We supply tubing sets to laboratories and filter users, who need to join soft tube to syringes, stopcocks and filters that have male Luer ends. We need a straight female Luer lock to 3/32 inch hose barb adapter for short-life lines carrying water, buffers and air.

1. Volume: 500,000 a year.
2. Luer end: accept slip and locking males to ISO 594-1 and 594-2. Socket mouth 4.270 to 4.315 mm, 6% taper, at least 7.5 mm deep. Right-hand, two-start thread of 5 mm lead, 7.73 to 7.83 mm over crests at least 0.3 mm wide, with thread base at most 1.2 mm. Body at most 6.73 mm across for 5.5 mm from the mouth.
3. Tube end: soft PVC tube, 2.38 mm bore, 0.8 mm wall, 70 Shore A. It goes on by hand with at most 40 N and holds a 20 N straight pull unclamped.
4. Pressure: 6.9 bar at room temperature, locked and with the tube clamped.
5. The locked joint takes a 35 N pull and 120 N mm of tightening, held in bare fingers.
6. A 5 N sideways knock at the tube end does no damage.
7. Flow: 100 mL/min of water for at most 0.05 bar. It must prime without trapped air, drain fully, and let the user see liquid inside.
8. Environment: 0 to 60 °C in use; 70% ethanol and dilute bleach; autoclaving at 121 °C for 20 minutes, disconnected.
9. Size: at most 18 mm long, within a 10 mm circle, under 0.5 g.

The maker is a small-fittings firm with plastic and rubber moulding, turning, milling, extrusion, bonding and an outside toolmaker.

# The design

**What is fixed and what is mine**

The standard fixes the Luer end almost completely, and the tube fixes the scale of the other end. What I choose is the material, how the two ends join, the barb, the grip and the way through. The loads are small but the sections are small too: 35 N on the thread, 120 N mm of tightening, 6.9 bar inside, a pull on the tube and a 5 N knock at the far tip.

A bought hose tail pressed or bonded into a Luer socket would allow a stiffer neck, but it adds a joint in the liquid and a crevice that does not drain. One piece avoids both, so I make everything in one.

**A plastic that can be stretched and then wiped with alcohol**

The user has to see the liquid, which rules out metal. A brass piece of this volume, about 0.24 cm³, would also weigh 2 g against the 0.5 g allowed. Polycarbonate is clearer, but a Luer socket works by being stretched. If the male wedges 0.4 mm past first touch, the 6% taper gives 0.024 mm of interference on about 4 mm, or 0.6% strain. In polycarbonate that is about 14 MPa, held while the part is wiped with ethanol, which invites crazing. Polyethylene is too near its melting point at 121 °C. Medical polypropylene takes the fluids and the autoclave, is translucent at 1 mm, and sees about 8 MPa from the same stretch, against a yield of roughly 30 MPa.

**The socket and the wall that acts as its spring**

I set the cone at 4.29 mm, near the middle of the mouth tolerance. A lead-in 0.5 mm deep at 30° guides the male tip and opens to 4.84 mm at the rim. The cone then runs true to 7.5 mm deep. Standard rigid male tips, 3.925 to 3.990 mm, touch 5.0 to 6.1 mm in, so one wedged 0.4 mm further stops at least 1 mm short of the cone's end.

The hub is 6.4 mm outside, under the 6.73 mm limit. That leaves 1.07 mm of wall near the mouth and 1.28 mm at the deep end. At 6.9 bar the thick-cylinder stress at the thinner end is 0.69 × (3.2² + 2.13²)/(3.2² − 2.13²) = 1.8 MPa. Added to the stress of that 0.4 mm wedging, it stays under 10 MPa. A locked collar presses harder, and I work that out with the thread.

**A thread that lets the mould open**

A full two-start helix would need either an unscrewing tool or side slides that catch on it near their parting line. I use two ribs of half a turn instead, cut back by drafted flats so that they fade into the hub before the slides meet. They measure 7.78 mm over the crests, with a 0.4 mm crest, 25° flanks and a 1.04 mm base at the hub.

Only about 70° of each rib keeps its full base, so I count only that: 2 × 4.0 × 1.04 = 8.3 mm² in shear. A 35 N pull gives 4.2 MPa. Tightening is harder on it. With friction of 0.2 and all the torque taken in the thread, the lead angle and the friction angle on the sloping flanks add up to 25°, so the axial force is 120/(3.55 × tan 25°) = 72 N, or 8.7 MPa. If the 35 N pull adds to it in full, that is 13 MPa. Polypropylene yields in shear at about 18 MPa. Bending at the ribs' root comes closer to the limit. With the load at mid-height, the same 107 N gives 107 × 0.35/(8.0 × 1.04²/6) = 26 MPa against 30 MPa, and a collar that bears nearer the crests gives more. That has to be worked out with the collar's real overlap, and the base thickened toward the 1.2 mm allowed if it falls short. The same 72 N presses the cones together with 72/(0.2 + 0.03) = 313 N, about 5 MPa over 4.9 mm of contact, which puts 13 MPa into the hub's inner face.

**Somewhere to put two fingers**

On a plain 6.4 mm round hub, 120 N mm at a friction of 0.3 needs a 62 N pinch. A hexagon can bring that to 24 N, but only with its corners on the 10 mm circle, and then at least 2.4 mm of plastic lies all round the socket's end, slow to cool beside a 1.1 mm wall. Long wings would be easier still but break the 10 mm circle. I choose a lozenge: four flats tangent to the hub, running out to two round ears, 9.0 mm across, so that only the ears are thick. Each flat gives 2.47 mm of lever at the ear, so the fingers press with 120/(2 × 2.47) = 24 N.

The grip is 2.4 mm long and begins 6.4 mm from the mouth, 0.9 mm beyond the length that the locking collar may need. Its front face, at 8.8 mm, is also the tube's stop. It lies 1.1 mm in front of the socket's end.

**One barb, sharp and unsplit**

Several small barbs are the usual way to gain grip. But a second one would have to be formed in the side slides, with a seam across its crest where it should seal. I take one cone and make it count.

The tip is 2.3 mm with a rounded edge, so it starts in the 2.38 mm bore. Over 3.5 mm the cone rises to a sharp 3.5 mm crest, 1.47 times the tube's bore. That is a strong stretch. A gentler 1.3 times would put the crest at 3.1 mm, only 0.2 mm proud of the neck, and the 0.15 mm radius in the corner behind it would use up most of that. At 3.5 mm the step is 0.4 mm. The neck is 2.7 mm, so the tube stays stretched there as well.

The neck is the weak section. Where it is thinnest, 5.5 mm from the tip, its section modulus is 1.75 mm³, so a 5 N knock gives 5 × 5.5/1.75 = 16 MPa. Carrying 2.7 mm straight to the shoulder would put the peak in the corner, at 7.2 mm of lever and about 21 MPa. So the last 1.7 mm flares to 3.3 mm with a 0.4 mm root radius.

**The way through**

The bore is 1.4 mm at the tip. At 100 mL/min the water moves at 1.08 m/s. Two velocity heads of 585 Pa plus 135 Pa of wall friction come to 0.013 bar. A 1.0 mm bore would use the whole 0.05 bar. A 1.8 mm bore would leave only 0.25 mm of wall at the barb's tip. A short cone, rounded at both ends, leads from socket to bore so there is no flat floor to hold air or liquid.

**The mould sets the remaining angles**

At this volume the piece is injection moulded. Eight impressions at about 10 s a shot need 62,500 shots, or 174 hours a year. The tool opens along the piece's axis:

- A polished, unsplit core forms the socket; its taper is its own draft.
- A pin on that core forms the bore. It is a little over five diameters long, so it is held at both ends, and the bore widens by 0.5° a side toward the socket.
- An unsplit pocket forms the barb from the crest forward, which puts the parting line at the crest and no lengthwise seam across it.
- Two side slides form the hub, thread, grip and neck, and meet through the ears. The grip's end faces have 0.5° of draft for them.
- The gate is on one ear, the thickest wall and away from both seals.

Nothing is bought in and nothing is assembled. After moulding, the gate is cut, the piece rests for a day while shrinkage settles, and the taper, ribs and crest are gauged before bagging. The user fits the tube first and the Luer last, holding the grip each time.

**Check against the brief**

1. Volume: met, with 174 press hours a year.
2. Luer end: met in size. Mouth 4.29 mm, cone to 7.5 mm deep, 7.78 mm over the ribs, crest 0.4 mm, base 1.04 mm, hub 6.4 mm.
3. Tube: to be tested. I estimate 31 N to push on. I estimate 37 N to pull off, of which 15 N is an assumed bite of the crest.
4. Pressure: wall strength met, about 15 MPa with the Luer locked at full torque, half of yield. Tightness is to be tested, and the tube may set a lower limit. Its maker's pressure rating is still needed; if that is under 6.9 bar, the buyer must be asked for a stronger tube.
5. Locked joint: ribs met in shear at room temperature, 8.7 MPa in tightening and 13 MPa with the pull added, against 18 MPa. Their strength in bending isn't shown yet and must be settled before release. The 24 N finger force is to be tested in wet hands.
6. Side knock: met at room temperature, 16 MPa at the neck, about half of yield.
7. Flow: met, about 0.013 bar. The passage has no flat floor and the wall is translucent, but beyond a seated male the socket stays wider than the bore, so priming and draining are to be tested.
8. Environment: met by the material for the fluids and for unloaded autoclaving. Tube hold and the strength of the ribs and neck are to be tested at 60 °C, where polypropylene is weaker, and the side knock at 0 °C, where it can be brittle.
9. Size: met, 16 mm long, 9.0 mm across, 0.22 g.

I accept some weak spots. The large crest makes the tube stiff to fit, and a stiff tube will have to be snipped off. The slim neck is not a handle. The barb suits one tube bore only: 1/8 inch tube is loose on the neck. The ribs keep a sliver of undercut, which I estimate at under 0.1 mm, that must strip as the slides draw. The crest lies on a parting line, so flash or wear there will show first as a leak.

design.py (build123d, millimetres) builds the pieces and their assembly, and ends with product, the parts list, where each made piece names the folder of its shop programs. Its other words: bodies: what moves as one, the first standing still; order: each copy with the way it comes from, and how far; stands: false if it is held, hung or bolted down; yearly: how many are made in a year; spec: the ratings, loads, sizes and flows of such a product.

FILE: design.py
from math import asin, cos, radians, sin, tan

from build123d import *


# The piece's axis is z, from the socket's mouth at z = 0 to the barb's tip; the ears lie along x.

# Hub and finger grip: a lozenge of four flats, tangent to the hub and to two round ears
HUB_D = 6.4  # ISO 594-2: 6.73 at most for 5.5 from the mouth
HUB_L = 8.8
RIM_R = 0.2
GRIP_L = 2.4
GRIP_W = 9.0
EAR_R = 1.5
EDGE_R = 0.1
GRIP_DRAFT = 0.5  # of its two end faces, each way from the ears

# Luer lock thread, ISO 594-2: right hand, two starts of half a turn each
THREAD_D = 7.78
THREAD_L = 2.5
STARTS = 2
LEAD = 5.0
CREST_W = 0.4
FLANK = 25
RIB_Z = 1.4  # middle of the crest, halfway along a rib
RUN_OUT = 3  # draft of the flats that trim each rib and fade it into the hub

# Female Luer cone, ISO 594-1
MOUTH_D = 4.29  # 4.270 to 4.315
LUER_TAPER = 0.06  # on the diameter
SOCKET_DEPTH = 7.7
ENTRY_L = 0.5  # lead-in at the mouth
ENTRY_ANGLE = 30  # to the axis
FLOOR_L = 0.7  # cone from the socket into the bore
FLOOR_R = 0.3  # at both ends of that cone

# Single hose barb for soft tube of 3/32 inch (2.38) bore, which it stretches
# to 1.47 x at the crest and 1.13 x on the shank
SHANK_D = 2.7
SHANK_L = 3.7
ROOT_D = 3.3
ROOT_L = 1.7
ROOT_R = 0.4
BARB_D = 3.5
BARB_L = 3.5
STEP_R = 0.15  # in the corner behind the crest
TIP_D = 2.3
TIP_R = 0.2
BORE_D = 1.4  # at the tip
BORE_DRAFT = 0.5  # widening toward the socket

BARB_Z = HUB_L + SHANK_L
LENGTH = BARB_Z + BARB_L
FLOOR_Z = SOCKET_DEPTH + FLOOR_L
GRIP_Z = HUB_L - GRIP_L / 2
AXIS_HEIGHT = THREAD_D / 2


def corner(sketch, x, y):
    return sketch.vertices().sort_by_distance((x, y, 0))[0]


def socket_r(z):
    return (MOUTH_D - LUER_TAPER * z) / 2


def bore_r(z):
    return BORE_D / 2 + (LENGTH - z) * tan(radians(BORE_DRAFT))


def thread_rib():
    """One start of the thread, on the +y side, rooted a little inside the hub."""
    start = RIB_Z - LEAD / STARTS / 2
    depth = (THREAD_D - HUB_D) / 2 + RIM_R
    base = CREST_W + 2 * depth * tan(radians(FLANK))
    with BuildPart() as rib:
        with BuildLine():
            Helix(LEAD, LEAD / STARTS, THREAD_D / 2, center=(0, 0, start))
        with BuildSketch(Plane.XZ):
            with Locations((THREAD_D / 2, start)):
                Trapezoid(base, depth, 90 - FLANK, rotation=-90, align=(Align.CENTER, Align.MAX))
        sweep(is_frenet=True)
        with BuildSketch(Plane.ZX):
            with Locations((RIM_R, 0)):
                Rectangle(THREAD_L - RIM_R, HUB_D, align=(Align.MIN, Align.CENTER))
        extrude(amount=THREAD_D, taper=RUN_OUT, mode=Mode.INTERSECT)
    return rib.part


def finger_grip():
    """The lozenge, whose front face stops the tube."""
    lean = asin((HUB_D / 2 - EAR_R) / (GRIP_W / 2 - EAR_R))
    wide, high = HUB_D / 2 / sin(lean), HUB_D / 2 / cos(lean)
    with BuildPart() as grip:
        with BuildSketch(Plane.XY.offset(GRIP_Z)) as lozenge:
            Polygon((wide, 0), (0, high), (-wide, 0), (0, -high), align=None)
            fillet([corner(lozenge, x, 0) for x in (wide, -wide)], EAR_R)
            fillet([corner(lozenge, 0, y) for y in (high, -high)], HUB_D / 2)
        extrude(amount=GRIP_L, both=True)
        with BuildSketch(Plane.YZ):
            with Locations((0, GRIP_Z)):
                Trapezoid(GRIP_L, HUB_D, 90 - GRIP_DRAFT, rotation=90, align=(Align.CENTER, Align.MIN))
            mirror(about=Plane.YZ)
        extrude(amount=GRIP_W, both=True, mode=Mode.INTERSECT)
    return grip.part


def passage():
    """The way of the liquid: lead-in, Luer cone, floor cone and bore."""
    mouth = socket_r(ENTRY_L) + ENTRY_L * tan(radians(ENTRY_ANGLE))
    with BuildPart() as room:
        with BuildSketch(Plane.XZ) as wall:
            Polygon((0, 0), (mouth, 0), *[(socket_r(z), z) for z in (ENTRY_L, SOCKET_DEPTH)],
                    *[(bore_r(z), z) for z in (FLOOR_Z, LENGTH)], (0, LENGTH), align=None)
            fillet([corner(wall, socket_r(SOCKET_DEPTH), SOCKET_DEPTH), corner(wall, bore_r(FLOOR_Z), FLOOR_Z)], FLOOR_R)
        revolve(axis=Axis.Z)
    return room.part


def make_adapter():
    with BuildPart() as adapter:
        # Hub and grip
        Cylinder(HUB_D / 2, GRIP_Z, align=(Align.CENTER, Align.CENTER, Align.MIN))
        fillet(adapter.edges().sort_by(Axis.Z)[0], RIM_R)
        add(finger_grip())
        shoulder = adapter.faces().sort_by(Axis.Z)[-2:]
        fillet(shoulder.edges().filter_by(lambda edge: abs(edge.center().Y) > EDGE_R), EDGE_R)
        # Shank with its flared root, and the barb with its sharp crest
        foot_z, foot_r = HUB_L - HUB_D / 2 * tan(radians(GRIP_DRAFT)), ROOT_D / 2 + 2 * ROOT_R
        with BuildSketch(Plane.XZ) as barb:
            Polygon((0, GRIP_Z), (foot_r, GRIP_Z), (foot_r, foot_z), (ROOT_D / 2, foot_z),
                    (SHANK_D / 2, HUB_L + ROOT_L), (SHANK_D / 2, BARB_Z),
                    (BARB_D / 2, BARB_Z), (TIP_D / 2, LENGTH), (0, LENGTH), align=None)
            fillet(corner(barb, ROOT_D / 2, foot_z), ROOT_R)
            fillet(corner(barb, SHANK_D / 2, BARB_Z), STEP_R)
            fillet(corner(barb, TIP_D / 2, LENGTH), TIP_R)
        revolve(axis=Axis.Z)
        # Lock thread
        with PolarLocations(0, STARTS):
            add(thread_rib())
        # Socket and bore
        add(passage(), mode=Mode.SUBTRACT)
    return adapter.part


if __name__ == "__main__":
    adapter = make_adapter()
    assembly = Compound(children=[
        Location((0, 0, AXIS_HEIGHT), (90, 90, 0)) * adapter,  # Adapter-1
    ])

WORKING_BAR = 6.9  # of the fitting at room temperature, with the collar locked and a clamped tube that bears it
TUBE = "soft PVC tube, 3/32 inch bore, 1/32 inch wall, 70 Shore A"  # modulus 7 MPa, friction 0.8 on the dry barb
GRIP_AT = [GRIP_Z, 0, AXIS_HEIGHT]
TUBE_TRAVEL = LENGTH - HUB_L
TUBE_PULL = 37  # newtons that draw the tube off
LUER_TRAVEL = 5.5  # until a male cone of middle size touches
LUER_SEATED = LUER_TRAVEL + 0.4  # wedged, with 0.024 of interference


def act(name, mate, by, curve):
    """The fingers hold the grip, and the other hand holds the mate."""
    return {"act": name, "mate": mate, "from": curve[0][0], "to": curve[-1][0], "grip": "Adapter-1", "at": GRIP_AT,
            "by": by, "curve": curve, "source": "worked"}


product = {
    "name": "Female Luer lock to 3/32 inch hose barb adapter",
    "yearly": 500000,
    "pieces": {"Adapter": {"folder": "adapter", "material": "PP medical", "finish": "translucent white plastic"}},
    "bodies": {"adapter": ["Adapter-1"]},
    "order": [{"put": ["Adapter-1"]}],
    "stands": False,  # it hangs in the line, between the Luer and the tube
    "spec": {
        "size": [LENGTH, GRIP_W, THREAD_D],
        "grams": 0.22,
        "mates": [["Adapter-1", "luer female lock"]],
        "wetted": ["Adapter-1"],
        "meets": ["water", "ethanol", "bleach", "autoclave"],
        "range_c": [0, 121],  # 60 at most in use; 121 only in the autoclave, unloaded and off its mates
        "bar": WORKING_BAR,
        "flows": [{"of": "water", "bar": WORKING_BAR, "in": [0.5, 0, AXIS_HEIGHT], "out": [LENGTH - 0.5, 0, AXIS_HEIGHT], "bore": BORE_D}],
        "loads": [{"in": "Adapter-1", "bar": WORKING_BAR},
                  {"on": "Adapter-1", "newtons": TUBE_PULL, "way": [1, 0, 0], "at": [BARB_Z, 0, AXIS_HEIGHT + SHANK_D / 2]}],
        "acts": [
            act("hose on barb", TUBE, ["stretch of the tube over the barb", "friction"],
                [[0, 0], [BARB_L, 17], [TUBE_TRAVEL - ROOT_L, 22], [TUBE_TRAVEL, 31]]),
            act("luer slip", "luer male", ["wedging of the Luer cones"],
                [[0, 0], [LUER_TRAVEL, 0.5], [LUER_SEATED, 27]]),
            act("luer slip off", "luer male", ["sticking of the Luer cones"],
                [[LUER_SEATED, 18], [LUER_TRAVEL, 0.5], [0, 0]]),
            act("luer lock", "luer male lock", ["wedging of the Luer cones", "friction of the thread's flanks"],
                [[0, 0], [150, 3], [165, 48], [180, 95]]),
            act("luer unlock", "luer male lock", ["sticking of the Luer cones", "friction of the thread's flanks"],
                [[180, 50], [165, 25], [150, 3], [0, 0]]),
            act("hose off barb", TUBE, ["bite of the crest in the tube", "friction"],
                [[TUBE_TRAVEL, TUBE_PULL], [TUBE_TRAVEL - ROOT_L, 31], [BARB_L, 11], [0, 0]]),  # the bite is taken as 15 N
        ],
    },
}
